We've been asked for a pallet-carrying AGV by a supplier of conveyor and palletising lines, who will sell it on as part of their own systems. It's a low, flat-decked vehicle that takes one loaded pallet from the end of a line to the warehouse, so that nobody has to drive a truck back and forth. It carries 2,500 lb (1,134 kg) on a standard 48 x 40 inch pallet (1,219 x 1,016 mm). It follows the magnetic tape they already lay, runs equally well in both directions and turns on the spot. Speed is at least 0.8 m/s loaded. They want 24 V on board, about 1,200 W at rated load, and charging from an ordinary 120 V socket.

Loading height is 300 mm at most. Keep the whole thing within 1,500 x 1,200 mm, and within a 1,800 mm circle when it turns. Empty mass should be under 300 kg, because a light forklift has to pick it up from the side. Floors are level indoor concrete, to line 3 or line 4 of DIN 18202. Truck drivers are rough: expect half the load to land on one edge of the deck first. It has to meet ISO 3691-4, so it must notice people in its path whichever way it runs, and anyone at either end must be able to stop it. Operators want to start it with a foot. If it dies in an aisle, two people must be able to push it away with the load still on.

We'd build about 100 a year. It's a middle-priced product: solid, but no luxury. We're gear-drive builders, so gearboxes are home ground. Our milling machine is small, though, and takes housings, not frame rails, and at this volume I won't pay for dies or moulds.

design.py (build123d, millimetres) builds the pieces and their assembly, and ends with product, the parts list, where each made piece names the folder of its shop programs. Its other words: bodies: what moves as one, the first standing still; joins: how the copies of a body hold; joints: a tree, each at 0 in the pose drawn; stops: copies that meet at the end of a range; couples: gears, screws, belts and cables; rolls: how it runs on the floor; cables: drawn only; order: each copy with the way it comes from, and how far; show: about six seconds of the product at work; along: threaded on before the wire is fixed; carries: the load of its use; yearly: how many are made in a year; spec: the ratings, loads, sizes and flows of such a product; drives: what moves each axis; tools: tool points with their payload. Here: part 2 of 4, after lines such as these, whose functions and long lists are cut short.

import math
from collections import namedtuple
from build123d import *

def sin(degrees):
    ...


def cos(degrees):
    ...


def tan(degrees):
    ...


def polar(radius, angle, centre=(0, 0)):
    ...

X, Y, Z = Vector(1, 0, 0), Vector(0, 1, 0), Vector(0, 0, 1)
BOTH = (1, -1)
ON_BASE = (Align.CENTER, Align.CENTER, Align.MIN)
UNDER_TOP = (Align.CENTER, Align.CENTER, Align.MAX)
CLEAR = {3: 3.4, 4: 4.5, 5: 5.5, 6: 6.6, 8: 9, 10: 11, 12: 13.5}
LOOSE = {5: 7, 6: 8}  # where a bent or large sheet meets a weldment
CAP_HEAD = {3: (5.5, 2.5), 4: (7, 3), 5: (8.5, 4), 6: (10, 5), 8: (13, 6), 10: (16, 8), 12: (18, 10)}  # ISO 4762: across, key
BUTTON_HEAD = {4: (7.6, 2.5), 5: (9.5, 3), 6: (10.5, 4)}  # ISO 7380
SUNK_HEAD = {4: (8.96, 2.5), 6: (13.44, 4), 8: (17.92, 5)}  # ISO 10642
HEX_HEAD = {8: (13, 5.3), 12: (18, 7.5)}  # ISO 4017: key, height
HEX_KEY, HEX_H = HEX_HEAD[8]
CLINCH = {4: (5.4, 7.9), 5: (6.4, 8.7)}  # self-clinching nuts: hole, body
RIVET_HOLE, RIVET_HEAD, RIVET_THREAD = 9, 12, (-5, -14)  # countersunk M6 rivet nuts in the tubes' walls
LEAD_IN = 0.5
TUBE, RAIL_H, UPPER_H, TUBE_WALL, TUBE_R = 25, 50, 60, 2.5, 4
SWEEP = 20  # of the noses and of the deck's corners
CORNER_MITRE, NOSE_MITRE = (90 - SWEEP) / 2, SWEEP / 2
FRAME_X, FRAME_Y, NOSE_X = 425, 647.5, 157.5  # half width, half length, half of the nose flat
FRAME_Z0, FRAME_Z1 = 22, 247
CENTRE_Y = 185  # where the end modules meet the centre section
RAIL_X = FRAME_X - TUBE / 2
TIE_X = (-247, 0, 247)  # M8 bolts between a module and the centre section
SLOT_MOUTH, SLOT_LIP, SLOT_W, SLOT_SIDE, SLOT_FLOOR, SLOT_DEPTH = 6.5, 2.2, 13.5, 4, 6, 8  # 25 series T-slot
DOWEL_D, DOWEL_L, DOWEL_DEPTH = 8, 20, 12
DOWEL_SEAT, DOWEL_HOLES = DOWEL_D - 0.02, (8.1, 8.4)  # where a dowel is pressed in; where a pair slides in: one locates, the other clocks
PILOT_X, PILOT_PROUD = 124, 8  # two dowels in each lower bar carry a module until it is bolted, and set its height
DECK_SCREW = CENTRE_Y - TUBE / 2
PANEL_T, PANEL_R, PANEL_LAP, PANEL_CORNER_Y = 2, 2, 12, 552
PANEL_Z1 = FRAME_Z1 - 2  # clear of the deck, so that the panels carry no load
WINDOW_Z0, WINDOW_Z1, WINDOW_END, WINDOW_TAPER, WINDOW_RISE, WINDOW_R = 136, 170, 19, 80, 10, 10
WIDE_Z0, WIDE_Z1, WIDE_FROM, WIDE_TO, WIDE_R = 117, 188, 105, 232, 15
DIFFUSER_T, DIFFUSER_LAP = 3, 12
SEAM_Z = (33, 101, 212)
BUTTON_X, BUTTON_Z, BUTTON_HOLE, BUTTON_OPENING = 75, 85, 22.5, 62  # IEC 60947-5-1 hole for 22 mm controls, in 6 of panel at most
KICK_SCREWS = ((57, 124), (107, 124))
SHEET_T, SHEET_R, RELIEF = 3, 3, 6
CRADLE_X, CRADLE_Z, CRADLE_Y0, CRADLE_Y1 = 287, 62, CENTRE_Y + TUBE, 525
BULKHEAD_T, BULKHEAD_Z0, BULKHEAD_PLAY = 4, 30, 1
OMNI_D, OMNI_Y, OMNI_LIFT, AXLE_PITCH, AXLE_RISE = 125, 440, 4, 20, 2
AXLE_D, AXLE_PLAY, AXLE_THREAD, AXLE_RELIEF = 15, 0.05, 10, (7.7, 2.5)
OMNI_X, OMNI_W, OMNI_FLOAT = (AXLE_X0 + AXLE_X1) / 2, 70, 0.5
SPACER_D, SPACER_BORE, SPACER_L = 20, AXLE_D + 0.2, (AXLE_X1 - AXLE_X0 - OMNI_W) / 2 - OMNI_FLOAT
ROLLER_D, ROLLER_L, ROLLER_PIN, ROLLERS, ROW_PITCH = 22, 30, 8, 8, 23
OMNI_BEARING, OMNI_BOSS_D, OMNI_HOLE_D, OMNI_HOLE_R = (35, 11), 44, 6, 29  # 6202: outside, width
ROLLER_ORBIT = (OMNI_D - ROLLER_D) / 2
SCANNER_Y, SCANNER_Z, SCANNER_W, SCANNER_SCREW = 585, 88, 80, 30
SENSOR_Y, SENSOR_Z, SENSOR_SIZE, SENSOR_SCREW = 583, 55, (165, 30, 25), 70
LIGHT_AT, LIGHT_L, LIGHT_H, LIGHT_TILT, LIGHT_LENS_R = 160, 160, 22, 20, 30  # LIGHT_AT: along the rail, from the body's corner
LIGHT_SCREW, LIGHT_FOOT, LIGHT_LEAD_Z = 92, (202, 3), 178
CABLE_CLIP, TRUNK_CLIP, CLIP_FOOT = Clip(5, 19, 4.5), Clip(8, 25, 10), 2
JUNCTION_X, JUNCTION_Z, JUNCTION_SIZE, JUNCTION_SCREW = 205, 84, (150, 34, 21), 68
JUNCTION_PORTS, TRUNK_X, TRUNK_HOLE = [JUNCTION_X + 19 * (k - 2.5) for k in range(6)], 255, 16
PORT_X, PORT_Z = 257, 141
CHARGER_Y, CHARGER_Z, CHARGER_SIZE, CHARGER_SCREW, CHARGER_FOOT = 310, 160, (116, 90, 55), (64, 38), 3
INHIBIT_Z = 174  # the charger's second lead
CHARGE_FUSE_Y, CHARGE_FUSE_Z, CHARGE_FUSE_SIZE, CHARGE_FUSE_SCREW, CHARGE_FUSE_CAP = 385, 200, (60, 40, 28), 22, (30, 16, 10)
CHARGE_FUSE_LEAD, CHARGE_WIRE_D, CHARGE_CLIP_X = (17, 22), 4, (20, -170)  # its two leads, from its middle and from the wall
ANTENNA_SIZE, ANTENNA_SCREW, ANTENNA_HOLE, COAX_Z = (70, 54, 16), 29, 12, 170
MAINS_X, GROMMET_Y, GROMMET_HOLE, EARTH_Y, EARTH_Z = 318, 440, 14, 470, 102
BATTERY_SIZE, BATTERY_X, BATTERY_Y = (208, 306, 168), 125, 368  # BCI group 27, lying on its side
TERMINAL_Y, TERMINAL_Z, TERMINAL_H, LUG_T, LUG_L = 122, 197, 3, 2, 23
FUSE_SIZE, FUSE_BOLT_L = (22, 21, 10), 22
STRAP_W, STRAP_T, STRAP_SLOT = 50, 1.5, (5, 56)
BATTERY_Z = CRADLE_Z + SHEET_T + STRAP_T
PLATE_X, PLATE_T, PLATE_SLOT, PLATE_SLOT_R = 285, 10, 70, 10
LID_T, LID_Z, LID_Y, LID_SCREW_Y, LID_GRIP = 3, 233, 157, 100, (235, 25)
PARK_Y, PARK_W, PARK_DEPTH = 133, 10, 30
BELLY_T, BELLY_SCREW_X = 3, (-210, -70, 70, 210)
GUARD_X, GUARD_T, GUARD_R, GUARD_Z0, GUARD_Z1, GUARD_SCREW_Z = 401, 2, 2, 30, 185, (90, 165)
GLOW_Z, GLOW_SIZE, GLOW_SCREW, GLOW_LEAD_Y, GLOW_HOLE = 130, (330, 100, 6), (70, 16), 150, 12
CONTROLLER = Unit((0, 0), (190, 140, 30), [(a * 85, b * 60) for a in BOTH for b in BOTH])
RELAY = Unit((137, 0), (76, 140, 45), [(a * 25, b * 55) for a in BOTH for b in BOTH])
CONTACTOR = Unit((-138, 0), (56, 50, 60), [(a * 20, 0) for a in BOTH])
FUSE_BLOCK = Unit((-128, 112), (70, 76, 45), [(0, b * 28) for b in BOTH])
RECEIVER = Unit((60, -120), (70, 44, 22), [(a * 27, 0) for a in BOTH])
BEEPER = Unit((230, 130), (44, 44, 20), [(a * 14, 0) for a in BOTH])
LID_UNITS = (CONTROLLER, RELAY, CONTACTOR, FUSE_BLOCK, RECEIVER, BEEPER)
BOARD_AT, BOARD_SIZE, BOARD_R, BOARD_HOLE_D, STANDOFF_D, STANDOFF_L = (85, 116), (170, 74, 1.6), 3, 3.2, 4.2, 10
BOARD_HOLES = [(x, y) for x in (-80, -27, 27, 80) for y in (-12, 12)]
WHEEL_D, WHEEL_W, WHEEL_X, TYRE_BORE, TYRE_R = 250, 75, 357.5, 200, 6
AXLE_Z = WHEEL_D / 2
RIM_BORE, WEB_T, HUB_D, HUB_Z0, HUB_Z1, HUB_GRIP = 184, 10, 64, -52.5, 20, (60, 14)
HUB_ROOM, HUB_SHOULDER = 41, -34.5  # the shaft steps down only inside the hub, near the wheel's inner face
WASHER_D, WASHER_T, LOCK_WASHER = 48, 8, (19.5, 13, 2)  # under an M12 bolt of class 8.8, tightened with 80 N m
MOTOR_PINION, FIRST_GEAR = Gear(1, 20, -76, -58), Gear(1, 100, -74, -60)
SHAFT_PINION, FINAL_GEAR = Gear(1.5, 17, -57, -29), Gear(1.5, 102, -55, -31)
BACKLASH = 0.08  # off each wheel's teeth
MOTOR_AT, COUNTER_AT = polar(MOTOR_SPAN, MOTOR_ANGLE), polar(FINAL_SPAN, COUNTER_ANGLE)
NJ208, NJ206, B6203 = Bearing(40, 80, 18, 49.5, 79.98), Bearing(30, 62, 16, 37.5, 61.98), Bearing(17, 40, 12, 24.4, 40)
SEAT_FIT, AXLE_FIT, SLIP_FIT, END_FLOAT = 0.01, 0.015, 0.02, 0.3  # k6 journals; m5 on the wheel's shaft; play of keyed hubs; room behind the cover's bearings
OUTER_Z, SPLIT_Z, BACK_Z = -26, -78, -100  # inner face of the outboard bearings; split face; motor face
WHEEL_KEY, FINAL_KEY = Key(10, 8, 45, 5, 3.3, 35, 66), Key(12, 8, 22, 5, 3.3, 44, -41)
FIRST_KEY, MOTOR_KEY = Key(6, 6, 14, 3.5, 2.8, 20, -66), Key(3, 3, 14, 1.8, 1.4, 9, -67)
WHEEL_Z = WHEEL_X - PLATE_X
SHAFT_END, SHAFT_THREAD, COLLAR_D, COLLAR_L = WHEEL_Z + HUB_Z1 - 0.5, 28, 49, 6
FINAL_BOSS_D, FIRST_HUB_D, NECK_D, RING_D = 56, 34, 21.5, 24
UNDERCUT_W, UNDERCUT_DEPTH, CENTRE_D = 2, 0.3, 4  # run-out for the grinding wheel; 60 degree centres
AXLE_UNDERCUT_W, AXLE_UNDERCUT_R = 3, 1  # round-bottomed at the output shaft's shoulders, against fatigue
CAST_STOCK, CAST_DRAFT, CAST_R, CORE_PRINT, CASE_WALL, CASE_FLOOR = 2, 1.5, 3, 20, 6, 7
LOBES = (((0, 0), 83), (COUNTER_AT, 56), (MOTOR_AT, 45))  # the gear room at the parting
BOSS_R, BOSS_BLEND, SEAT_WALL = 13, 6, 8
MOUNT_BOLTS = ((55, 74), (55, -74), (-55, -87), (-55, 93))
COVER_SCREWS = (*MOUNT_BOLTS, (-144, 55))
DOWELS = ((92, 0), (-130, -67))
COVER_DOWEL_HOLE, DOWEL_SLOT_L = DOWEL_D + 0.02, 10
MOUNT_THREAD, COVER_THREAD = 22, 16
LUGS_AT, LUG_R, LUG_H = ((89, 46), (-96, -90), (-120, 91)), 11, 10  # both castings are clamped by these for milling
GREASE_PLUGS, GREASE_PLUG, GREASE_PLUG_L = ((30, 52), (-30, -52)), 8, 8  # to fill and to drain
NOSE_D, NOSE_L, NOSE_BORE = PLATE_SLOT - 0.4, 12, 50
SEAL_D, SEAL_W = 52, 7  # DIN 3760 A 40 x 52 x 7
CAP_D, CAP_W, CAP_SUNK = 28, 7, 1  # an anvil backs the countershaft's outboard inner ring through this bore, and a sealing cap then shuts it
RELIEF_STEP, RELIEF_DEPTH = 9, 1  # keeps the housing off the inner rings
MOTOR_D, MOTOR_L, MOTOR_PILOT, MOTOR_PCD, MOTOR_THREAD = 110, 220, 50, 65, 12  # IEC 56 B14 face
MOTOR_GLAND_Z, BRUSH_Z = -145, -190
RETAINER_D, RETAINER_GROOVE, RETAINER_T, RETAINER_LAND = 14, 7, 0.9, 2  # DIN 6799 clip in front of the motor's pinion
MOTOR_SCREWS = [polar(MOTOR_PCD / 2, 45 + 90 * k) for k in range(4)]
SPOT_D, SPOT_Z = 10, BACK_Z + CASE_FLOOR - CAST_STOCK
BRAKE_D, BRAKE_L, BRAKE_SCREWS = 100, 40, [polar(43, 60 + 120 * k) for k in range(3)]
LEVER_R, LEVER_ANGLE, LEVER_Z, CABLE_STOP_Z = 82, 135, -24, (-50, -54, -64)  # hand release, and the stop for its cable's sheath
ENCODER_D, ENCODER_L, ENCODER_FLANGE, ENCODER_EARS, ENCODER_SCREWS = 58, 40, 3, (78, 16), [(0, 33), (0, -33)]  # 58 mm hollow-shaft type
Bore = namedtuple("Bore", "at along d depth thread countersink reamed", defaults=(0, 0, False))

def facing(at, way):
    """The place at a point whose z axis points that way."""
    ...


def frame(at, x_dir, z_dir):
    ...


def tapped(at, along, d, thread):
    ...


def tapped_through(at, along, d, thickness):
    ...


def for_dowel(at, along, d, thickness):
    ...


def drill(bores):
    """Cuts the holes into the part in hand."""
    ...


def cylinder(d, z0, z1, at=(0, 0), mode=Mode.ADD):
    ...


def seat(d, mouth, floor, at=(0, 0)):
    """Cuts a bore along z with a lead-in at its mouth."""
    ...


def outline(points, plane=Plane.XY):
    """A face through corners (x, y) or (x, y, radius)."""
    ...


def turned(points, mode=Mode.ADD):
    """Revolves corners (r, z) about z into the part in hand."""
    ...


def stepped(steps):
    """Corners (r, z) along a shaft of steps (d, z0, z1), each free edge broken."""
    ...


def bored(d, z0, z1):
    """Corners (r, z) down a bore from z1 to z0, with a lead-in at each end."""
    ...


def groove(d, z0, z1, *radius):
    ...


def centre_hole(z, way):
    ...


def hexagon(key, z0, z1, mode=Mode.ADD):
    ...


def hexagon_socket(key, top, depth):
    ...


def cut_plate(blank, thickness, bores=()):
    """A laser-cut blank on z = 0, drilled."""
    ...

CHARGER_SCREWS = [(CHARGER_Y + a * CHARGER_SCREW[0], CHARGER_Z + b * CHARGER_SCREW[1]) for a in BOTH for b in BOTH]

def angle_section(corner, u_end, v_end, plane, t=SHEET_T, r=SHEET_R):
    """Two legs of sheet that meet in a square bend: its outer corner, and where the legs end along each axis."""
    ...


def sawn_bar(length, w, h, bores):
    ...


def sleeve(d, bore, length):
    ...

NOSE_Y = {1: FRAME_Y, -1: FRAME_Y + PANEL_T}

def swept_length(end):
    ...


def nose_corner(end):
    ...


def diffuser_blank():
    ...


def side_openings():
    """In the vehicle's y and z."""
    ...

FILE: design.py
def window(end, length):
    """The scanner window along a swept face, from the body's corner toward the nose."""
    corners = [(length, WINDOW_Z0), (WIDE_TO, WINDOW_Z0, 3), (WIDE_TO, WIDE_Z0, WIDE_R), (WIDE_FROM, WIDE_Z0, WIDE_R), (WIDE_FROM, WINDOW_Z0, 3),
               (WINDOW_TAPER, WINDOW_Z0, WIDE_R), (WINDOW_END, WINDOW_Z0 + WINDOW_RISE, WINDOW_R), (WINDOW_END, WINDOW_Z1, WINDOW_R),
               (WIDE_FROM, WINDOW_Z1, 2), (WIDE_FROM, WIDE_Z1, WIDE_R), (WIDE_TO, WIDE_Z1, WIDE_R), (WIDE_TO, WINDOW_Z1, 2), (length, WINDOW_Z1)]
    return outline([(end * p[0], *p[1:]) for p in corners])


def nose_holes(end):
    """(x, z, d) on a nose flat: the seam's screws, and the kick button at the rear or the stop button at the front."""
    return [*((0, z, LOOSE[6]) for z in SEAM_Z), (BUTTON_X, BUTTON_Z, BUTTON_OPENING), *((x, z, LOOSE[5]) for x, z in KICK_SCREWS if end > 0)]


def make_body_panel():
    def plan(end, out):
        r = PANEL_R + out
        return [(FRAME_X + out, end * (PANEL_CORNER_Y + out * tan(CORNER_MITRE)), r),
                (nose_corner(end) + out * tan(NOSE_MITRE), end * (NOSE_Y[end] + out), r), (-PANEL_LAP, end * (NOSE_Y[end] + out))]

    section = outline([*plan(1, PANEL_T), *plan(1, 0)[::-1], *plan(-1, 0), *plan(-1, PANEL_T)[::-1]], Plane.XY.offset(FRAME_Z0))
    side = Plane.YZ.offset(FRAME_X) * side_openings()
    swept = {end: Plane((FRAME_X, end * PANEL_CORNER_Y, 0), x_dir=(-end * cos(SWEEP), sin(SWEEP), 0), z_dir=(sin(SWEEP), end * cos(SWEEP), 0))
             * window(end, swept_length(end)) for end in BOTH}
    with BuildPart() as panel:
        extrude(section, amount=PANEL_Z1 - FRAME_Z0, dir=Z)
        extrude(side, amount=PANEL_T, dir=X, mode=Mode.SUBTRACT)
        for end in BOTH:
            extrude(swept[end], amount=2 * PANEL_T, both=True, mode=Mode.SUBTRACT)
            with Locations((0, end * NOSE_Y[end], WINDOW_Z0)):
                Box(2 * (NOSE_X + TUBE), 2 * TUBE, WINDOW_Z1 - WINDOW_Z0, align=ON_BASE, mode=Mode.SUBTRACT)
            drill([Bore((x, end * NOSE_Y[end], z), end * Y, d, PANEL_T + 1) for x, z, d in nose_holes(end)])
    return panel.part


def make_diffuser():
    return cut_plate(diffuser_blank(), DIFFUSER_T)


# ================================================================ centre section
# The drive plate lies flat in a drive's axes.
PLATE_TOP = LID_Z - AXLE_Z
DRIVE_PLATE_BORES = [*(Bore((*p, PLATE_T), -Z, CLEAR[10], PLATE_T + 1) for p in MOUNT_BOLTS),
                     *(for_dowel((*p, 0), Z, d, PLATE_T) for p, d in zip(DOWELS, DOWEL_HOLES)),
                     *(tapped((a * LID_SCREW_Y, PLATE_TOP, PLATE_T / 2), -Y, 5, 12) for a in BOTH)]
TIE_THREADS = [tapped_through((PLATE_X + x, TUBE / 2, 0), -Y, 8, TUBE) for x in TIE_X]
UPPER_BAR_BORES = TIE_THREADS + [tapped_through((PLATE_X + a * DECK_SCREW, 0, TUBE / 2), -Z, 8, TUBE) for a in BOTH]
LOWER_BAR_BORES = [*TIE_THREADS, *(tapped((PLATE_X + x, 0, -TUBE / 2), Z, 4, 11) for x in BELLY_SCREW_X),
                   *(Bore((PLATE_X + a * PILOT_X, TUBE / 2, 0), -Y, DOWEL_SEAT, TUBE + 1, reamed=True) for a in BOTH)]
BELLY_SCREWS = [(x, b * DECK_SCREW) for x in BELLY_SCREW_X for b in BOTH]
BELLY_BORES = [Bore((*p, 0), Z, CLEAR[4], BELLY_T + 1, countersink=SUNK_HEAD[4][0]) for p in BELLY_SCREWS]
LID_SCREWS = [(a * (PLATE_X + PLATE_T / 2), b * LID_SCREW_Y) for a in BOTH for b in BOTH]
UNIT_SCREWS = [(unit.at[0] + x, unit.at[1] + y) for unit in LID_UNITS for x, y in unit.screws]
STANDOFFS = [(BOARD_AT[0] + x, BOARD_AT[1] - y) for x, y in BOARD_HOLES]
LID_BORES = [Bore((*p, LID_T), -Z, STANDOFF_D, LID_T + 2, reamed=True) for p in STANDOFFS]
GLOW_SCREWS = [(a * GLOW_SCREW[0], GLOW_Z + b * GLOW_SCREW[1]) for a in BOTH for b in BOTH]
GUARD_BORES = [Bore((GUARD_X + GUARD_T, y, z), -X, CLINCH[4][0], GUARD_T + 2, reamed=True) for y, z in GLOW_SCREWS]
GUARD_EDGE_X = FRAME_X - 1


def drive_plate_blank():
    top, step, park = FRAME_Z1 - AXLE_Z, CENTRE_Y - TUBE - 1, PLATE_TOP - PARK_DEPTH
    half = [(CENTRE_Y, FRAME_Z0 - AXLE_Z), (CENTRE_Y, top), (step, top), (step, PLATE_TOP),
            (PARK_Y + PARK_W / 2, PLATE_TOP, 2), (PARK_Y + PARK_W / 2, park, 3), (PARK_Y - PARK_W / 2, park, 3), (PARK_Y - PARK_W / 2, PLATE_TOP, 2),
            (PLATE_SLOT / 2, PLATE_TOP, PLATE_SLOT_R), (PLATE_SLOT / 2, 0)]
    plate = outline([*half, *[(-p[0], *p[1:]) for p in reversed(half)]])
    with BuildSketch() as blank:
        add(plate)
        Circle(PLATE_SLOT / 2, mode=Mode.SUBTRACT)
    return blank.sketch


def make_drive_plate():
    return cut_plate(drive_plate_blank(), PLATE_T, DRIVE_PLATE_BORES)


def make_upper_bar():
    return sawn_bar(2 * PLATE_X, TUBE, TUBE, UPPER_BAR_BORES)


def make_lower_bar():
    return sawn_bar(2 * PLATE_X, TUBE, TUBE, LOWER_BAR_BORES)


def belly_blank():
    with BuildSketch() as blank:
        RectangleRounded(2 * (PLATE_X + PLATE_T), 2 * CENTRE_Y, 5)
    return blank.sketch


def make_belly_panel():
    return cut_plate(belly_blank(), BELLY_T, BELLY_BORES)


def lid_blank():
    with BuildSketch() as blank:
        RectangleRounded(2 * (PLATE_X + PLATE_T + 5), 2 * LID_Y, 5)
        with Locations(*LID_SCREWS):
            Circle(CLEAR[5] / 2, mode=Mode.SUBTRACT)
        with Locations(*UNIT_SCREWS):
            Circle(CLEAR[4] / 2, mode=Mode.SUBTRACT)
        with Locations((LID_GRIP[0], 0), (-LID_GRIP[0], 0)):
            Circle(LID_GRIP[1] / 2, mode=Mode.SUBTRACT)
    return blank.sketch


def make_lid():
    return cut_plate(lid_blank(), LID_T, LID_BORES)


def make_wheel_guard():
    with BuildPart() as guard:
        extrude(angle_section((GUARD_X, CENTRE_Y), GUARD_EDGE_X, 0, Plane.XY.offset(GUARD_Z0), GUARD_T, GUARD_R), amount=GUARD_Z1 - GUARD_Z0, dir=Z)
        drill([Bore((RAIL_X, CENTRE_Y, z), -Y, CLEAR[5], GUARD_T + 1) for z in GUARD_SCREW_Z])
        mirror(about=Plane.XZ)
        drill([Bore((GUARD_X, GLOW_LEAD_Y, GLOW_Z), X, GLOW_HOLE, GUARD_T + 1), *GUARD_BORES])
    return guard.part


def make_control_board():
    with BuildPart() as board:
        with BuildSketch():
            RectangleRounded(*BOARD_SIZE[:2], BOARD_R)
            with Locations(*BOARD_HOLES):
                Circle(BOARD_HOLE_D / 2, mode=Mode.SUBTRACT)
        extrude(amount=BOARD_SIZE[2])
    return board.part


# ================================================================ gearbox housing
# Filled with semi-fluid grease through the cover's upper plug; split face and motor face are closed with liquid gasket.
PARTING_Z = {1: SPLIT_Z - CAST_STOCK, -1: SPLIT_Z + CAST_STOCK}  # of the case and of the cover
# Bearing seats: bearing, axis, mouth, floor
CASE_SEATS = [(b, at, OUTER_Z, OUTER_Z + b.width) for b, at in ((NJ208, (0, 0)), (B6203, COUNTER_AT))]
COVER_SEATS = [(b, at, SPLIT_Z, SPLIT_Z - b.width - END_FLOAT) for b, at in ((NJ206, (0, 0)), (B6203, COUNTER_AT))]
MOTOR_BOLTS = [(MOTOR_AT[0] + x, MOTOR_AT[1] + y) for x, y in MOTOR_SCREWS]
CASE_FACE_BORES = [*(tapped((*p, 0), -Z, 10, MOUNT_THREAD) for p in MOUNT_BOLTS), *(Bore((*p, 0), -Z, DOWEL_SEAT, DOWEL_DEPTH, reamed=True) for p in DOWELS)]
LUG_BORES = {way: [Bore((*p, PARTING_Z[way]), way * Z, CLEAR[6], LUG_H + CAST_STOCK + 1) for p in LUGS_AT] for way in BOTH}
CASE_SPLIT_BORES = [*(tapped((*p, SPLIT_Z), Z, 6, COVER_THREAD) for p in COVER_SCREWS), *(Bore((*p, SPLIT_Z), Z, DOWEL_SEAT, DOWEL_DEPTH, reamed=True) for p in DOWELS)]
COVER_BORES = [*(Bore((*p, SPLIT_Z), -Z, CLEAR[6], SPLIT_Z - BACK_Z + 1) for p in COVER_SCREWS),
               Bore((*DOWELS[0], SPLIT_Z), -Z, COVER_DOWEL_HOLE, DOWEL_DEPTH, reamed=True),
               *(Bore((*p, SPOT_Z), -Z, CLEAR[5], SPOT_Z - BACK_Z + 1) for p in MOTOR_BOLTS)]
GREASE_BORES = [tapped_through((*p, BACK_Z), Z, GREASE_PLUG, CASE_FLOOR) for p in GREASE_PLUGS]


def dowel_slot():
    (x0, y0), (x1, y1) = DOWELS
    with BuildSketch() as slot:
        with Locations(DOWELS[1]):
            SlotOverall(DOWEL_SLOT_L, COVER_DOWEL_HOLE, rotation=math.degrees(math.atan2(y0 - y1, x0 - x1)))
    return slot.sketch


def gear_room(wall=0):
    """The outline round the three shafts, like a belt round three wheels."""
    normals = []
    for (a, ra), (b, rb) in zip(LOBES, LOBES[1:] + LOBES[:1]):
        normals.append(math.degrees(math.atan2(b[1] - a[1], b[0] - a[0]) - math.acos((ra - rb) / math.dist(a, b))))
    with BuildSketch() as room:
        with BuildLine():
            for k, (at, r) in enumerate(LOBES):
                after, r_after = LOBES[(k + 1) % 3]
                CenterArc(at, r + wall, normals[k - 1], (normals[k] - normals[k - 1]) % 360)
                Line(polar(r + wall, normals[k], at), polar(r_after + wall, normals[k], after))
        make_face()
    return room.sketch


def housing_outline():
    wall = gear_room(CASE_WALL)
    with BuildSketch() as rim:
        add(wall)
        with Locations(*COVER_SCREWS, *DOWELS):
            Circle(BOSS_R)
        fillet([v for v in rim.vertices() if any(abs(math.dist((v.X, v.Y), p) - BOSS_R) < 1e-4 for p in COVER_SCREWS + DOWELS)
                and wall.distance_to(v) < 1e-4], BOSS_BLEND)
    return rim.sketch


def lug_roots(wall=CASE_WALL + CAST_R):
    """Where each lug's middle line crosses the outline that lies so far outside the gear room."""
    room = gear_room(wall)
    return [tuple(room.closest_points((*at, 0))[0])[:2] for at in LUGS_AT]


def lug_outline():
    """Each lug reaches half way into the wall."""
    roots = lug_roots(CASE_WALL / 2)
    with BuildSketch() as lugs:
        for at, root in zip(LUGS_AT, roots):
            with Locations(Location(at, math.degrees(math.atan2(root[1] - at[1], root[0] - at[0])))):
                Circle(LUG_R)
                Rectangle(math.dist(at, root), 2 * LUG_R, align=(Align.MIN, Align.CENTER))
    return lugs.sketch


def drafted(section, way, z):
    """A section at the parting, drawn with draft to the height z."""
    with BuildPart() as part:
        extrude(Plane.XY.offset(way * PARTING_Z[way]) * section, amount=abs(z - PARTING_Z[way]), dir=Z, taper=CAST_DRAFT)
        if way < 0:
            mirror(about=Plane.XY, mode=Mode.REPLACE)
    return part.part


def cast_body(way, back):
    """The outside of one half of the housing as poured, with its lugs. way: 1 the case, -1 the cover."""
    outside, lug_z = drafted(housing_outline(), way, back + way * CAST_STOCK), SPLIT_Z + way * LUG_H
    lugs = drafted(lug_outline(), way, lug_z)
    with BuildPart() as body:
        add([outside, *lugs.solids()])
        fillet([edge for edge in body.edges() if all(abs(v.Z - lug_z) < 1e-3 for v in edge.vertices()) and outside.distance_to(edge @ 0.5) < 1e-3], CAST_R)
    return body.part


def cast_boss(way, floor, bearing, mouth, bottom):
    top, pocket = mouth - way * CAST_STOCK, bottom - way * CAST_STOCK
    r, core, lean = bearing.outside / 2 + SEAT_WALL, bearing.outside / 2 - CAST_STOCK, abs(floor - top) * tan(CAST_DRAFT)
    with BuildPart() as boss:
        turned([(0, floor + way), (r + 2 * CAST_R, floor + way), (r + 2 * CAST_R, floor), (r + lean, floor, CAST_R), (r, top), (core, top),
                (core - lean, pocket, CAST_R), (0, pocket)])
    return boss.part


def gear_room_print(way):
    """Holds the core in the drag."""
    return Pos(0, 0, PARTING_Z[way] - PARTING_Z[-way]) * drafted(gear_room(), -way, PARTING_Z[-way] - way * CORE_PRINT)


def cast_hollow(way, floor, seats):
    """The gear room round the bearing bosses, open toward the parting."""
    room, drag_print = drafted(gear_room(), way, floor), gear_room_print(way)
    bosses = [Pos(*at) * cast_boss(way, floor, bearing, mouth, bottom) for bearing, at, mouth, bottom in seats]
    with BuildPart() as hollow:
        add(room)
        fillet(hollow.edges().group_by(Axis.Z)[-1 if way > 0 else 0], CAST_R)
        add(drag_print)
        add(bosses, mode=Mode.SUBTRACT)
    return hollow.part


def shaft_core(way, at, diameter, inner, outer):
    """Cores the hole for a shaft from the gear room outward, and goes on as a print in the cope."""
    r, length = diameter / 2 - CAST_STOCK, abs(outer - inner) + CORE_PRINT
    with BuildPart() as core:
        with Locations(facing((*at, inner), way * Z)):
            Cone(r, r - length * tan(CAST_DRAFT), length, align=ON_BASE)
    return core.part


def case_body():
    body, r, top = cast_body(1, 0), NOSE_D / 2 + CAST_STOCK, NOSE_L + CAST_STOCK
    with BuildPart() as case:
        add(body)
        turned([(0, 0), (r + 2 * CAST_R, 0), (r + 2 * CAST_R, CAST_STOCK), (r + 0.5, CAST_STOCK, CAST_R), (r, top), (0, top)])
    return case.part


def case_cores():
    return [cast_hollow(1, -CASE_FLOOR, CASE_SEATS), shaft_core(1, (0, 0), NOSE_BORE, OUTER_Z + NJ208.width - 2 * CAST_STOCK, NOSE_L + CAST_STOCK)]


def cover_body():
    return cast_body(-1, BACK_Z)


def cover_cores():
    floor = BACK_Z + CASE_FLOOR
    return [cast_hollow(-1, floor, COVER_SEATS), shaft_core(-1, MOTOR_AT, MOTOR_PILOT, floor + CAST_STOCK, BACK_Z - CAST_STOCK)]


def make_gear_case():
    body, cores = case_body(), case_cores()
    with BuildPart() as case:
        add(body)
        for core in cores:
            add(core, mode=Mode.SUBTRACT)
        split(bisect_by=Plane.XY.offset(SPLIT_Z), keep=Keep.TOP)
        r, far = NOSE_D / 2, 2 * CENTRE_Y
        turned([(0, NOSE_L), (r - LEAD_IN, NOSE_L), (r, NOSE_L - LEAD_IN), (r, 0), (far, 0), (far, 2 * NOSE_L), (0, 2 * NOSE_L)], Mode.SUBTRACT)
        for bearing, at, mouth, floor in CASE_SEATS:
            cylinder(bearing.outside + 2 * SEAT_WALL + 4, mouth - 2 * CAST_STOCK, mouth, at, Mode.SUBTRACT)
            seat(bearing.seat, mouth, floor, at)
            cylinder(bearing.outside - RELIEF_STEP, floor, floor + RELIEF_DEPTH, at, Mode.SUBTRACT)
        cylinder(NOSE_BORE, OUTER_Z, NOSE_L, mode=Mode.SUBTRACT)
        seat(SEAL_D, NOSE_L, NOSE_L - SEAL_W)
        seat(CAP_D, 0, OUTER_Z, COUNTER_AT)
        drill(CASE_FACE_BORES + CASE_SPLIT_BORES + LUG_BORES[1])
    return case.part


def make_gear_cover():
    body, cores = cover_body(), cover_cores()
    with BuildPart() as cover:
        add(body)
        for core in cores:
            add(core, mode=Mode.SUBTRACT)
        split(bisect_by=Plane.XY.offset(SPLIT_Z), keep=Keep.BOTTOM)
        split(bisect_by=Plane.XY.offset(BACK_Z), keep=Keep.TOP)
        for bearing, at, mouth, floor in COVER_SEATS:
            seat(bearing.seat, mouth, floor, at)
            cylinder(bearing.outside - RELIEF_STEP, floor, floor - RELIEF_DEPTH, at, Mode.SUBTRACT)
        seat(MOTOR_PILOT, BACK_Z, BACK_Z + CASE_FLOOR + 1, MOTOR_AT)
        for at in MOTOR_BOLTS:
            cylinder(SPOT_D, SPOT_Z, SPLIT_Z, at, Mode.SUBTRACT)
        extrude(Plane.XY.offset(SPLIT_Z) * dowel_slot(), amount=-DOWEL_DEPTH, mode=Mode.SUBTRACT)
        drill(COVER_BORES + GREASE_BORES + LUG_BORES[-1])
    return cover.part


# ================================================================ shafts, gears and wheels
def tip_diameter(gear):
    return gear.module * (gear.teeth + 2)


def cut_teeth(gear):
    """Cuts the gaps between 20 degree involute teeth into the part in hand; a tooth points along +x."""
    pitch_r = gear.module * gear.teeth / 2
    base_r, root_r, out_r = pitch_r * cos(20), pitch_r - 1.25 * gear.module, pitch_r + 1.1 * gear.module
    involute = lambda r: math.degrees(math.sqrt((r / base_r) ** 2 - 1) - math.acos(base_r / r))
    half_gap = lambda r: 90 / gear.teeth + math.degrees(BACKLASH / 2 / pitch_r) + involute(r) - involute(pitch_r)
    start_r = max(base_r, root_r + 0.3 * gear.module)
    flank = [polar(r, half_gap(r)) for r in (start_r + (out_r - start_r) * (k / 5) ** 1.5 for k in range(6))]
    heel = polar(root_r, half_gap(start_r) * 0.45)
    with BuildSketch() as gap:
        with BuildLine():
            side = Spline(*flank)
            TangentArc(flank[0], heel, tangent=-(side % 0))
            mirror(about=Plane.XZ)
            Line(heel, (heel[0], -heel[1]))
            ThreePointArc(flank[-1], (out_r, 0), (flank[-1][0], -flank[-1][1]))
        make_face()
    gaps = [Plane.XY.offset(gear.z0) * Rot(0, 0, (k + 0.5) * 360 / gear.teeth) * gap.face() for k in range(gear.teeth)]
    extrude(Sketch(gaps), amount=gear.z1 - gear.z0, dir=Z, mode=Mode.SUBTRACT)


def shaft_keyway(key, shift=0):
    with BuildSketch(Plane.YZ.offset(key.seat / 2 - key.shaft_depth)) as slot:
        with Locations((0, key.z + shift)):
            SlotOverall(key.length, key.w, rotation=90)
    extrude(slot.sketch, amount=key.h, mode=Mode.SUBTRACT)


def hub_keyway(key):
    Box(key.seat / 2 + key.hub_depth, key.w, 2 * CENTRE_Y, align=(Align.MIN, Align.CENTER, Align.CENTER), mode=Mode.SUBTRACT)


OUTPUT_STEPS = [(NJ206.bore + AXLE_FIT, SPLIT_Z - NJ206.width, SPLIT_Z), (FINAL_KEY.seat, SPLIT_Z, FINAL_GEAR.z0 - COLLAR_L),
                (COLLAR_D, FINAL_GEAR.z0 - COLLAR_L, FINAL_GEAR.z0), (FINAL_KEY.seat - SLIP_FIT, FINAL_GEAR.z0, OUTER_Z),
                (NJ208.bore + AXLE_FIT, OUTER_Z, WHEEL_Z + HUB_SHOULDER), (WHEEL_KEY.seat - SLIP_FIT, WHEEL_Z + HUB_SHOULDER, SHAFT_END)]
OUTPUT_THREAD = tapped((0, 0, SHAFT_END), -Z, 12, SHAFT_THREAD)._replace(countersink=13)
COUNTER_STEPS = [(B6203.bore + SEAT_FIT, SPLIT_Z - B6203.width, SPLIT_Z), (FIRST_KEY.seat - SLIP_FIT, SPLIT_Z, SHAFT_PINION.z0),
                 (tip_diameter(SHAFT_PINION), SHAFT_PINION.z0, SHAFT_PINION.z1), (NECK_D, SHAFT_PINION.z1, OUTER_Z),
                 (B6203.bore + SEAT_FIT, OUTER_Z, OUTER_Z + B6203.width)]
FIRST_STEPS = [(tip_diameter(FIRST_GEAR), FIRST_GEAR.z0, FIRST_GEAR.z1), (FIRST_HUB_D, FIRST_GEAR.z1, SHAFT_PINION.z0)]
FINAL_STEPS = [(tip_diameter(FINAL_GEAR), FINAL_GEAR.z0, FINAL_GEAR.z1), (FINAL_BOSS_D, FINAL_GEAR.z1, OUTER_Z)]
PINION_STEPS = [(tip_diameter(MOTOR_PINION), MOTOR_PINION.z0, MOTOR_PINION.z1)]
FINAL_HOLES, FINAL_HOLE_D = [polar(48, 30 + 60 * k) for k in range(6)], 25  # lighten the wheel


def undercut(d, shoulder, width):
    """(d, z0, z1) of the groove at a shoulder; the width is negative toward -z."""
    return (d - 2 * UNDERCUT_DEPTH, *sorted((shoulder, shoulder + width)))


OUTPUT_UNDERCUTS = [undercut(NJ206.bore, SPLIT_Z, -AXLE_UNDERCUT_W), undercut(NJ208.bore, OUTER_Z, AXLE_UNDERCUT_W),
                    undercut(WHEEL_KEY.seat, WHEEL_Z + HUB_SHOULDER, AXLE_UNDERCUT_W)]
COUNTER_UNDERCUTS = [undercut(B6203.bore, SPLIT_Z, -UNDERCUT_W), undercut(B6203.bore, OUTER_Z, UNDERCUT_W)]


def make_output_shaft():
    with BuildPart() as shaft:
        turned([(0, OUTPUT_STEPS[0][1]), *stepped(OUTPUT_STEPS), (0, SHAFT_END)])
        for relief in OUTPUT_UNDERCUTS:
            groove(*relief, AXLE_UNDERCUT_R)
        centre_hole(OUTPUT_STEPS[0][1], Z)
        shaft_keyway(FINAL_KEY)
        shaft_keyway(WHEEL_KEY)
        drill([OUTPUT_THREAD])
    return shaft.part


def make_pinion_shaft():
    with BuildPart() as shaft:
        turned([(0, COUNTER_STEPS[0][1]), *stepped(COUNTER_STEPS), (0, COUNTER_STEPS[-1][2])])
        for relief in COUNTER_UNDERCUTS:
            groove(*relief)
        centre_hole(COUNTER_STEPS[0][1], Z)
        centre_hole(COUNTER_STEPS[-1][2], -Z)
        shaft_keyway(FIRST_KEY)
        cut_teeth(SHAFT_PINION)
    return shaft.part


def keyed_gear(gear, steps, key, bores=()):
    with BuildPart() as wheel:
        turned([*stepped(steps), *bored(key.seat, steps[0][1], steps[-1][2])])
        hub_keyway(key)
        drill(bores)
        cut_teeth(gear)
    return wheel.part


FINAL_BORES = [Bore((*p, FINAL_GEAR.z1), -Z, FINAL_HOLE_D, FINAL_GEAR.z1 - FINAL_GEAR.z0 + 1) for p in FINAL_HOLES]


def make_final_gear():
    return keyed_gear(FINAL_GEAR, FINAL_STEPS, FINAL_KEY, FINAL_BORES)


def make_first_gear():
    return keyed_gear(FIRST_GEAR, FIRST_STEPS, FIRST_KEY)


def make_motor_pinion():
    return keyed_gear(MOTOR_PINION, PINION_STEPS, MOTOR_KEY)


def make_gear_spacer():
    return sleeve(RING_D, FIRST_KEY.seat, FIRST_GEAR.z0 - SPLIT_Z)

def wheel_casting():
    """Parted at the middle of the web."""
    rim_z, rim_r = WHEEL_W / 2 + CAST_STOCK, TYRE_BORE / 2 + CAST_STOCK
    lean = lambda z: (abs(z) - WEB_T / 2) * tan(2)
    half = lambda s, hub_z: [(rim_r, s * rim_z), (RIM_BORE / 2, s * rim_z), (RIM_BORE / 2 - lean(rim_z), s * WEB_T / 2, 5),
                             (HUB_D / 2 + lean(hub_z), s * WEB_T / 2, 5), (HUB_D / 2, hub_z), (0, hub_z)]
    with BuildPart() as casting:
        turned([(rim_r + rim_z * tan(CAST_DRAFT), 0), *half(1, HUB_Z1 + CAST_STOCK), *half(-1, HUB_Z0 - CAST_STOCK)[::-1]])
    return casting.part


RIM_D = TYRE_BORE + 0.3  # the tyre's steel band is pressed on
BAND_BORE = RIM_D - 0.08  # as the press leaves the band, stretched from its 200
HUB_BORE = [*bored(WHEEL_KEY.seat, HUB_SHOULDER, HUB_Z1), (HUB_ROOM / 2, HUB_SHOULDER), *bored(HUB_ROOM, HUB_Z0, HUB_SHOULDER)[2:]]
WHEEL_STEPS = [(HUB_GRIP[0], HUB_Z0, HUB_Z0 + HUB_GRIP[1]), (RIM_D, -WHEEL_W / 2, WHEEL_W / 2)]


def make_wheel_centre():
    casting, between = wheel_casting(), (HUB_D + RIM_BORE) / 4
    with BuildPart() as wheel:
        add(casting)
        grip, rim = stepped(WHEEL_STEPS)[:3], stepped(WHEEL_STEPS[1:])
        turned([*grip, (between, grip[-1][1]), (between, -WHEEL_W / 2), *rim, (between, WHEEL_W / 2), (between, HUB_Z1), *HUB_BORE], Mode.INTERSECT)
        hub_keyway(WHEEL_KEY)
    return wheel.part


def make_wheel_washer():
    return sleeve(WASHER_D, CLEAR[12], WASHER_T)


# ================================================================ bought parts: fasteners and bearings
def shank(d, length, z=0):
    tip = min(0.12 * d, 0.6)
    return [(0, -length), (d / 2 - tip, -length), (d / 2, tip - length), (d / 2, z)]


def cap_screw(d, length):
    head, key = CAP_HEAD[d]
    with BuildPart() as screw:
        turned([*shank(d, length), (head / 2, 0), (head / 2, 0.9 * d), (head / 2 - 0.09 * d, d), (0, d)])
        hexagon_socket(key, d, 0.55 * d)
    return screw.part


def button_screw(d, length):
    (head, key), h = BUTTON_HEAD[d], 0.55 * d
    with BuildPart() as screw:
        with BuildSketch(Plane.XZ):
            with BuildLine():
                Polyline((0.62 * key, h), (0, h), *shank(d, length), (head / 2, 0), (head / 2, 0.15 * h))
                RadiusArc((head / 2, 0.15 * h), (0.62 * key, h), -0.6 * head)
            make_face()
        revolve(axis=Axis.Z)
        hexagon_socket(key, h, 0.6 * h)
    return screw.part


def sunk_screw(d, length):
    head, key = SUNK_HEAD[d]
    with BuildPart() as screw:
        turned([*shank(d, length, (d - head) / 2), (head / 2, 0), (0, 0)])
        hexagon_socket(key, 0, 0.44 * d)
    return screw.part


def hex_bolt(length, d=8):
    key, h = HEX_HEAD[d]
    r = key / 2
    with BuildPart() as bolt:
        hexagon(key, -length, h)
        turned([*shank(d, length), (r, 0), (r + 1.1, 0.8), (r + 1.1, h - 0.8), (r, h), (0, h)], Mode.INTERSECT)
    return bolt.part


def make_grease_plug():
    with BuildPart() as plug:
        turned([*shank(GREASE_PLUG, GREASE_PLUG_L), (7, 0), (7, 2.5), (6.5, 3), (0, 3)])
        hexagon_socket(4, 3, 4)
    return plug.part


def make_earth_stud():
    with BuildPart() as stud:
        turned([(r, -z) for r, z in shank(5, 12)] + [(0, 0)])
    return stud.part


def make_earth_nut():
    with BuildPart() as nut:
        hexagon(8, 0, 4.7)
        turned([(0, 4.7), (3.75, 4.7), (3.2, 6.2), (0, 6.2)])
        cylinder(5, 0, 6.2, mode=Mode.SUBTRACT)
    return nut.part


def clinch_nut(d):
    with BuildPart() as nut:
        cylinder(CLINCH[d][0], -0.9, 0)
        cylinder(CLINCH[d][1], 0, 2)
        cylinder(d, -0.9, 2, mode=Mode.SUBTRACT)
    return nut.part


def make_rivet_nut(wall=TUBE_WALL):
    """As set, flush with the tube's face on z = 0."""
    r, head, (mouth, end) = RIVET_HOLE / 2, RIVET_HEAD / 2, RIVET_THREAD
    with BuildPart() as nut:
        turned([(3.5, 0), (head, 0), (r, r - head), (r, -wall), (head, -wall), (head, -wall - 2), (r, -wall - 2), (r, end),
                (3, end), (3, mouth), (3.5, mouth)])
    return nut.part


def make_pinion_clip():
    with BuildPart() as clip:
        with BuildSketch():
            Circle(RETAINER_D / 2)
            Circle(RETAINER_GROOVE / 2, mode=Mode.SUBTRACT)
            Rectangle(RETAINER_D, 5.84, align=(Align.MIN, Align.CENTER), mode=Mode.SUBTRACT)
        extrude(amount=RETAINER_T)
    return clip.part


def ring(d, bore, z0, z1):
    with BuildPart() as part:
        cylinder(d, z0, z1)
        cylinder(bore, z0, z1, mode=Mode.SUBTRACT)
    return part.part


def washer(d, bore, t):
    return ring(d, bore, 0, t)


def make_dowel():
    with BuildPart() as pin:
        Cylinder(DOWEL_D / 2, DOWEL_L, align=ON_BASE)
        chamfer(pin.edges().filter_by(GeomType.CIRCLE), 0.8)
    return pin.part


def parallel_key(key):
    """As it lies in its shaft."""
    with BuildPart() as part:
        with BuildSketch(Plane.YZ.offset(key.seat / 2 - key.shaft_depth)):
            with Locations((0, key.z)):
                SlotOverall(key.length, key.w, rotation=90)
        extrude(amount=key.h)
    return part.part


def inner_ring(bearing):
    return ring(bearing.land, bearing.bore, 0, bearing.width)


def outer_ring(bearing):
    """With its balls and shields, or its rollers and cage."""
    r, land, race, w = bearing.outside / 2, bearing.land / 2 + 0.05, bearing.outside / 2 - (bearing.land - bearing.bore) / 2, bearing.width
    with BuildPart() as part:
        turned([(land, 0.3), (race, 0.3), (race, 0), (r, 0), (r, w), (race, w), (race, w - 0.3), (land, w - 0.3)])
    return part.part


def make_shaft_seal():
    r, lip = SEAL_D / 2, NJ208.bore / 2
    with BuildPart() as seal:
        turned([(r, 0), (r, SEAL_W), (lip + 1, SEAL_W), (lip, 1.5), (lip + 2, 0.5), (lip + 3, SEAL_W - 1.5), (r - 2, SEAL_W - 1.5), (r - 2, 0)])
    return seal.part


def make_sealing_cap():
    r = CAP_D / 2
    with BuildPart() as cap:
        turned([(0, 0), (r, 0), (r, 1 - CAP_W), (r - LEAD_IN, -CAP_W), (r - 2, -CAP_W), (r - 2, -2), (0, -2)])
    return cap.part


def make_slot_nut():
    """z = 0 is the post's face; the nut lies under the lips, along y."""
    w, floor = SLOT_W / 2 - 0.5, SLOT_DEPTH - 1.5
    half = [(SLOT_MOUTH / 2 - 0.2, -0.8), (SLOT_MOUTH / 2 - 0.2, -SLOT_LIP), (w, -SLOT_LIP), (w, -SLOT_SIDE), (w - floor + SLOT_SIDE, -floor)]
    with BuildPart() as nut:
        extrude(outline([*half, *[(-x, z) for x, z in reversed(half)]], Plane.XZ), amount=8, both=True)
        cylinder(5, -SLOT_DEPTH, 0, mode=Mode.SUBTRACT)
    return nut.part


# ================================================================ bought parts: drive and wheels
ROTOR_D, ROTOR_SHAFT, BRAKE_SHAFT, ENCODER_SHAFT, SHAFT_FLAT = 74, 15, 12, 8, 1
BRAKE_DISC_Z, ENCODER_DISC_Z, ENCODER_GLAND_Z = (-20, -2), (-18, -6), -30


def flatted(d, z0, z1, mode=Mode.ADD):
    """A shaft end, or its hole, with a driving flat."""
    with BuildSketch(Plane.XY.offset(z0)) as section:
        Circle(d / 2)
        with Locations((d - SHAFT_FLAT, 0)):
            Rectangle(d, d, mode=Mode.SUBTRACT)
    extrude(section.sketch, amount=z1 - z0, mode=mode)


def gland(at, way, d, length):
    with Locations(facing(at, way)):
        Cylinder(d / 2, 2 * length)


def make_motor():
    """Its mounting face is on z = 0."""
    r, room, bore = MOTOR_D / 2, ROTOR_D / 2 + 1, ROTOR_SHAFT / 2 + 0.03
    with BuildPart() as motor:
        turned([(bore, 2.5), (MOTOR_PILOT / 2 - 0.02, 2.5), (MOTOR_PILOT / 2 - 0.02, 0), (r - 3, 0), (r, -3), (r, -20), (r - 1, -21), (r - 1, -160), (r, -161),
                (r, 3 - MOTOR_L), (r - 3, -MOTOR_L), (bore, -MOTOR_L), (bore, 16 - MOTOR_L), (room, 16 - MOTOR_L), (room, -16), (bore, -16)])
        for a in BOTH:
            gland((a * (r - 1), 0, BRUSH_Z), X, 22, 4)  # brush caps, level, so that both are reached from above
        gland((r, 0, MOTOR_GLAND_Z), X, 16, 8)
        for at in MOTOR_SCREWS:
            cylinder(5, -MOTOR_THREAD, 0, at, Mode.SUBTRACT)
        for at in BRAKE_SCREWS:
            cylinder(5, -MOTOR_L, 13 - MOTOR_L, at, Mode.SUBTRACT)
    return motor.part


def make_armature():
    shoulder, end = MOTOR_PINION.z0 - BACK_Z, MOTOR_PINION.z1 - BACK_Z
    with BuildPart() as rotor:
        cylinder(ROTOR_SHAFT, -MOTOR_L + BRAKE_DISC_Z[1], shoulder)
        cylinder(ROTOR_D, -160, -24)
        cylinder(38, -200, -170)  # commutator
        cylinder(28, 16.1 - MOTOR_L, -16.1)
        cylinder(MOTOR_KEY.seat - SLIP_FIT, shoulder, end + RETAINER_T + RETAINER_LAND)
        groove(RETAINER_GROOVE, end, end + RETAINER_T + 0.05)
        shaft_keyway(MOTOR_KEY, -BACK_Z)
        flatted(BRAKE_SHAFT, -MOTOR_L + BRAKE_DISC_Z[0], -MOTOR_L)
        flatted(ENCODER_SHAFT, -MOTOR_L - BRAKE_L + ENCODER_DISC_Z[0], -MOTOR_L)
    return rotor.part


def make_brake():
    """Its mounting face is on z = 0."""
    r = BRAKE_D / 2
    with BuildPart() as brake:
        turned([(13, 0), (r, 0), (r, -6), (r - 2, -6), (r - 2, -14), (r, -14), (r, 2 - BRAKE_L), (r - 2, -BRAKE_L), (8, -BRAKE_L), (8, -20.2),
                (13, -20.2), (13, -13.2), (37, -13.2), (37, -6.8), (13, -6.8)])
        gland((r, 0, -20), X, 10, 4)
        gland((*polar(LEVER_R - 18, LEVER_ANGLE), LEVER_Z), (*polar(1, LEVER_ANGLE), 0), 8, 18)  # hand release lever
        with Locations((*polar(LEVER_R, LEVER_ANGLE), LEVER_Z)):
            Sphere(7)
        cylinder(12, CABLE_STOP_Z[0], -BRAKE_L, polar(r - 9, LEVER_ANGLE))
        with BuildSketch(Plane.XY.offset(CABLE_STOP_Z[0])):
            with Locations(polar((r - 9 + LEVER_R) / 2, LEVER_ANGLE)):
                SlotCenterToCenter(LEVER_R - r + 9, 14, rotation=LEVER_ANGLE)
        extrude(amount=CABLE_STOP_Z[1] - CABLE_STOP_Z[0])
        cylinder(8, *CABLE_STOP_Z[1:], polar(LEVER_R, LEVER_ANGLE))
        for at in BRAKE_SCREWS:
            cylinder(CLEAR[5], -BRAKE_L, 0, at, Mode.SUBTRACT)
        for at in ENCODER_SCREWS:
            cylinder(3, -BRAKE_L, 8 - BRAKE_L, at, Mode.SUBTRACT)
    return brake.part


def make_brake_disc():
    with BuildPart() as disc:
        cylinder(25, *BRAKE_DISC_Z)
        cylinder(72, -13, -7)
        flatted(BRAKE_SHAFT, *BRAKE_DISC_Z, Mode.SUBTRACT)
    return disc.part


def make_encoder():
    r = ENCODER_D / 2
    with BuildPart() as encoder:
        with BuildSketch():
            SlotOverall(*ENCODER_EARS, rotation=90)
        extrude(amount=-ENCODER_FLANGE)
        cylinder(ENCODER_D, -ENCODER_L, 0)
        gland((r, 0, ENCODER_GLAND_Z), X, 12, 3)
        turned([(0, 0), (5, 0), (5, -5.8), (7.1, -5.8), (7.1, -10.5), (17, -10.5), (17, -13.5), (7.1, -13.5), (7.1, -18.2), (5, -18.2), (5, -20), (0, -20)], Mode.SUBTRACT)
        for at in ENCODER_SCREWS:
            cylinder(CLEAR[3], -ENCODER_FLANGE, 0, at, Mode.SUBTRACT)
    return encoder.part


def make_encoder_disc():
    with BuildPart() as disc:
        cylinder(14, *ENCODER_DISC_Z)
        cylinder(32, -12.5, -11.5)
        flatted(ENCODER_SHAFT, *ENCODER_DISC_Z, Mode.SUBTRACT)
    return disc.part


def make_tyre():
    z, r = WHEEL_W / 2, WHEEL_D / 2
    with BuildPart() as tyre:
        turned([(BAND_BORE / 2, -z), (r, -z, TYRE_R), (r, z, TYRE_R), (BAND_BORE / 2, z)])
    return tyre.part


# Each roller's z axis is tangent to the rim; the three rows are staggered by a third of their pitch.
ROLLER_PLACES = [Rot(0, 0, 360 / ROLLERS * (k + row / 3)) * Location((ROLLER_ORBIT, 0, row * ROW_PITCH), (90, 0, 0))
                 for row in (-1, 0, 1) for k in range(ROLLERS)]


def make_omni_hub():
    core = ROLLER_ORBIT - ROLLER_D / 2 - 1
    with BuildPart() as hub:
        for row in (-1, 0, 1):
            with BuildSketch(Plane.XY.offset(row * ROW_PITCH)):
                Circle(OMNI_D / 2 - 3)
                with PolarLocations(core + ROLLER_D, ROLLERS, start_angle=120 * row / ROLLERS):
                    RectangleRounded(2 * ROLLER_D, ROLLER_L + 0.6, 3, mode=Mode.SUBTRACT)
            extrude(amount=ROLLER_D / 2 - 1, both=True)
        Cylinder(core - 1, 2 * ROW_PITCH)
        Cylinder(OMNI_BOSS_D / 2, OMNI_W - 2)
        with Locations(*ROLLER_PLACES):
            Cylinder(ROLLER_PIN / 2, ROLLER_L + 1)
        with PolarLocations(OMNI_HOLE_R, ROLLERS):
            Cylinder(OMNI_HOLE_D / 2, OMNI_W, mode=Mode.SUBTRACT)
        Cylinder(SPACER_D / 2 + 4, OMNI_W, mode=Mode.SUBTRACT)
        for a in BOTH:
            cylinder(OMNI_BEARING[0], a * (OMNI_W / 2 - 1 - OMNI_BEARING[1]), a * OMNI_W / 2, mode=Mode.SUBTRACT)
    return hub.part


def make_omni_roller():
    end_r, z, bore = math.sqrt((OMNI_D / 2) ** 2 - (ROLLER_L / 2) ** 2) - ROLLER_ORBIT, ROLLER_L / 2, ROLLER_PIN / 2 + 0.05
    with BuildPart() as roller:
        with BuildSketch(Plane.XZ):
            with BuildLine():
                ThreePointArc((end_r, -z), (ROLLER_D / 2, 0), (end_r, z))
                Polyline((end_r, z), (bore, z), (bore, -z), (end_r, -z))
            make_face()
        revolve(axis=Axis.Z)
    return roller.part


def make_omni_bearings():
    """Two 6202 bearings and their distance tube, as one piece that stands with the axle"""
    with BuildPart() as bearings:
        Cylinder(SPACER_D / 2, OMNI_W)
        for a in BOTH:
            cylinder(OMNI_BEARING[0] - 0.06, a * (OMNI_W / 2 - 0.95 - OMNI_BEARING[1]), a * (OMNI_W / 2 - 1))
        Cylinder(AXLE_D / 2, OMNI_W, mode=Mode.SUBTRACT)
    return bearings.part


# ================================================================ bought parts: electrics
def box_unit(size, holes, d, depth, way=1, r=3):
    """A housing that stands on z = 0 (way 1) or hangs under it (-1), with holes from that face."""
    with BuildPart() as unit:
        with BuildSketch():
            RectangleRounded(*size[:2], r)
        extrude(amount=way * size[2])
        for at in holes:
            cylinder(d, 0, way * depth, at, Mode.SUBTRACT)
    return unit.part


UNIT_THREAD, PLUG_L = 11, 6
# Keyed plugs and studs of the units under the lid: the point where the lead leaves, in the vehicle, and its way out
PLUGS = {
    CONTROLLER.at: {"right motor": ((10, 3, 197), -Z, 15), "left motor": ((-10, -3, 197), -Z, 15), "command": ((23, 45, 197), -Z, 12),
                    "safety": ((56, -30, 197), -Z, 12), "plus": ((-101, -58, 218), -X, 14), "minus": ((-55, 76, 218), Y, 14)},
    RELAY.at: {"board": ((112, 20, 182), -Z, 16), "left brake": ((130, 16, 182), -Z, 10), "right brake": ((130, -16, 182), -Z, 10), "coil": ((130, -45, 182), -Z, 10),
               "left encoder": ((130, 29, 182), -Z, 12), "right encoder": ((130, -29, 182), -Z, 12), "controller": ((112, -30, 182), -Z, 12)},
    CONTACTOR.at: {"in": ((-148, 31, 197), Y, 14), "out": ((-138, -31, 218), -Y, 14), "coil": ((-138, -15, 167), -Z, 10)},
    FUSE_BLOCK.at: {"battery plus": ((-150, 156, 197), Y, 14), "battery minus": ((-108, 156, 197), Y, 14), "plus": ((-148, 68, 197), -Y, 14),
                    "minus": ((-87, 110, 218), X, 14), "board": ((-108, 143, 182), -Z, 10)},
    RECEIVER.at: {"board": ((43, -120, 205), -Z, 10), "antenna": ((85, -120, 205), -Z, 8)},
    BEEPER.at: {"board": ((215, 116, 207), -Z, 8)},
}


def lid_unit(unit):
    housing = box_unit(unit.size, unit.screws, 4, UNIT_THREAD, -1)
    with BuildPart() as part:
        add(housing)
        chamfer(part.faces().sort_by(Axis.Z)[0].edges(), 1.5)
        for at, way, d in PLUGS[unit.at].values():
            gland(Vector(at) - Vector(*unit.at, LID_Z) - way * PLUG_L, way, d, PLUG_L)
    return part.part


SCANNER_HOLES = [(a * SCANNER_SCREW, b * SCANNER_SCREW) for a in BOTH for b in BOTH]
SCANNER_LEAD = (SCANNER_W / 2 + 4, -20, 26)


def make_scanner():
    base = box_unit((SCANNER_W, SCANNER_W, 50), SCANNER_HOLES, 5, 10, r=10)
    with BuildPart() as scanner:
        add(base)
        turned([(0, 50), (34, 50), (34, 53), (43, 77), (44, 77), (44, 91, 3), (30, 91), (28, 95), (0, 95)])  # window and cap
        gland((SCANNER_W / 2, *SCANNER_LEAD[1:]), X, 12, 4)
    return scanner.part


SENSOR_HOLES = [(a * SENSOR_SCREW, 0) for a in BOTH]
SENSOR_LEAD = (0, -SENSOR_SIZE[1] / 2 - 4, -12)


def make_tape_sensor():
    housing = box_unit(SENSOR_SIZE, SENSOR_HOLES, 4, UNIT_THREAD, -1, 2)
    with BuildPart() as sensor:
        add(housing)
        gland((0, -SENSOR_SIZE[1] / 2, SENSOR_LEAD[2]), Y, 10, 4)
        gland((30, -SENSOR_SIZE[1] / 2, SENSOR_LEAD[2]), Y, 14, 2)  # service port's cap
    return sensor.part


LIGHT_LEAD = (0, TUBE / 2 + PLUG_L, LIGHT_LEAD_Z - FRAME_Z1 + UPPER_H)


def make_end_light():
    """Hangs under z = 0 along x; its lens looks toward -y and down."""
    length, t = LIGHT_FOOT
    foot = box_unit((length, TUBE, t), [(a * LIGHT_SCREW, 0) for a in BOTH], CLEAR[6], t, -1)
    brow, chin = (-TUBE / 2, -t), ((LIGHT_H - t) * tan(LIGHT_TILT) - TUBE / 2, -LIGHT_H)
    with BuildPart() as light:
        add(foot)
        with BuildSketch(Plane.YZ):
            with BuildLine():
                Polyline(chin, (TUBE / 2, -LIGHT_H), (TUBE / 2, -t), brow)
                RadiusArc(brow, chin, -LIGHT_LENS_R)
            make_face()
        extrude(amount=LIGHT_L / 2, both=True)
        with Locations(facing(LIGHT_LEAD, -Y)):
            Cylinder(5, PLUG_L, align=ON_BASE)
    return light.part


def cable_clip(size):
    """The cable runs along x."""
    foot = box_unit((size.base, size.base, CLIP_FOOT), [], 0, 0)
    with BuildPart() as clip:
        add(foot)
        Box(8, size.d, size.height, align=ON_BASE)
        with Locations(facing((0, 0, size.height), X)):
            Cylinder(size.d / 2 + 1.5, 8)
            Cylinder(size.d / 2, 8, mode=Mode.SUBTRACT)
    return clip.part


def make_grommet():
    """Its tapered lip goes through the wall first."""
    r, lip = GROMMET_HOLE / 2, 2.5
    with BuildPart() as grommet:
        turned([(4, -lip), (r - 1, -lip), (r + 0.8, 0), (r, 0), (r, SHEET_T), (r + lip, SHEET_T), (r + lip, SHEET_T + lip, 1), (4, SHEET_T + lip)])
    return grommet.part


def make_side_light():
    panel = box_unit(GLOW_SIZE, [(y, z - GLOW_Z) for y, z in GLOW_SCREWS], CLEAR[4], GLOW_SIZE[2])
    with BuildPart() as light:
        add(panel)
        cylinder(GLOW_HOLE - 1, -PLUG_L, 0, (GLOW_LEAD_Y, 0))
    return light.part


def make_junction_box():
    """Lies in the bulkhead's x and z like the lights, with its face on z = 0 and its body toward -z."""
    h = JUNCTION_SIZE[2]
    housing = box_unit(JUNCTION_SIZE, [(a * JUNCTION_SCREW, 0) for a in BOTH], CLEAR[4], h, -1)
    with BuildPart() as box:
        add(housing)
        for x in JUNCTION_PORTS:
            cylinder(14, -h - PLUG_L, -h, (x - JUNCTION_X, 0))
        cylinder(TRUNK_HOLE - 1, 0, BULKHEAD_T + PLUG_L, (TRUNK_X - JUNCTION_X, 0))
    return box.part


def make_charger():
    w, h, t = CHARGER_SIZE
    foot = box_unit((w + 24, h, CHARGER_FOOT), [(y - CHARGER_Y, z - CHARGER_Z) for y, z in CHARGER_SCREWS], CLEAR[5], CHARGER_FOOT)
    with BuildPart() as charger:
        add(foot)
        Box(w - 2, h, t, align=ON_BASE)
        with Locations((0, 0, t)), GridLocations(1, 10, 1, 8):
            Box(w, 5, 8, align=UNDER_TOP, mode=Mode.SUBTRACT)  # fins
        gland((1 - w / 2, PORT_Z - CHARGER_Z, MAINS_X - CRADLE_X), X, 13, PLUG_L)  # mains in
        gland((w / 2 - 1, 0, TRUNK_CLIP.height), X, 13, PLUG_L)  # charge out
        gland((w / 2 - 1, INHIBIT_Z - CHARGER_Z, TRUNK_CLIP.height), X, 10, PLUG_L)  # drive inhibit
    return charger.part


def make_battery():
    with BuildPart() as battery:
        Box(*BATTERY_SIZE, align=ON_BASE)
        fillet(battery.edges().filter_by(Axis.X), 6)
        for b in BOTH:
            with Locations(facing((BATTERY_SIZE[0] / 2 + TERMINAL_H, b * TERMINAL_Y, TERMINAL_Z - BATTERY_Z), -X)):
                Cylinder(10, TERMINAL_H, align=ON_BASE)
                Cylinder(4, 14, align=ON_BASE, mode=Mode.SUBTRACT)
    return battery.part


def make_cable_lug():
    with BuildPart() as lug:
        with BuildSketch():
            with Locations((3, 0)):
                SlotOverall(22, 16)
            Circle(4.2, mode=Mode.SUBTRACT)
        extrude(amount=LUG_T)
        gland((LUG_L - 6.5, 0, 4.5), X, 9, 6.5)
    return lug.part


def ring_lug(size):
    with BuildPart() as lug:
        with BuildSketch():
            with Locations((2.5, 0)):
                SlotOverall(size.d + 5, size.d)
            Circle(size.hole / 2, mode=Mode.SUBTRACT)
        extrude(amount=size.t)
        gland((size.length - 3.5, 0, 2.5), X, 5, 3.5)
    return lug.part


def make_charge_fuse():
    """Stands on the cradle's wall, z = 0, with y up; the blade fuse pulls out upward from under its cap."""
    (along, out), h = CHARGE_FUSE_LEAD, CHARGE_FUSE_SIZE[1] / 2
    housing = box_unit(CHARGE_FUSE_SIZE, [(a * CHARGE_FUSE_SCREW, 0) for a in BOTH], 4, UNIT_THREAD)
    with BuildPart() as holder:
        add(housing)
        with Locations(frame((0, h, CHARGE_FUSE_SIZE[2] / 2), X, Y)):
            Box(*CHARGE_FUSE_CAP, align=ON_BASE)
        for a in BOTH:
            gland((a * along, -h, out), Y, 8, PLUG_L)
    return holder.part


def make_antenna():
    """Stands on the bulkhead's face, z = 0, which is its ground plane; its jack passes through."""
    housing = box_unit(ANTENNA_SIZE, [(a * ANTENNA_SCREW, 0) for a in BOTH], CLEAR[4], ANTENNA_SIZE[2], r=6)
    with BuildPart() as antenna:
        add(housing)
        cylinder(ANTENNA_HOLE - 1, -BULKHEAD_T - PLUG_L, 0)
    return antenna.part


def make_main_fuse():
    return box_unit(FUSE_SIZE, [(0, 0)], CLEAR[8], FUSE_SIZE[2])


def make_terminal_boot():
    """Stretched onto the bolt's head; it covers the lug as far as its sleeved barrel."""
    top = LUG_T + HEX_H
    with BuildPart() as boot:
        turned([(0, 0), (10, 0), (10, top + 1.5, 2), (0, top + 1.5)])
        hexagon(HEX_KEY - 0.4, 0, top, Mode.SUBTRACT)
        with BuildSketch():
            with Locations((3, 0)):
                SlotOverall(22, 16)
        extrude(amount=LUG_T, mode=Mode.SUBTRACT)
    return boot.part


def make_battery_strap():
    """Round the battery and through the cradle's floor; z = 0 is under the floor."""
    w, h = BATTERY_SIZE[0], BATTERY_Z + BATTERY_SIZE[2] - CRADLE_Z
    with BuildPart() as strap:
        with BuildSketch(Plane.XZ):
            with Locations((0, h / 2)):
                RectangleRounded(w + 2 * STRAP_T, h + 2 * STRAP_T, STRAP_T)
                Rectangle(w, h, mode=Mode.SUBTRACT)
        extrude(amount=STRAP_W / 2, both=True)
        with BuildSketch(Plane.XY.offset(h + STRAP_T)):  # cam buckle
            with Locations((-70, 0)):
                RectangleRounded(50, STRAP_W, 10)
        extrude(amount=6)
    return strap.part
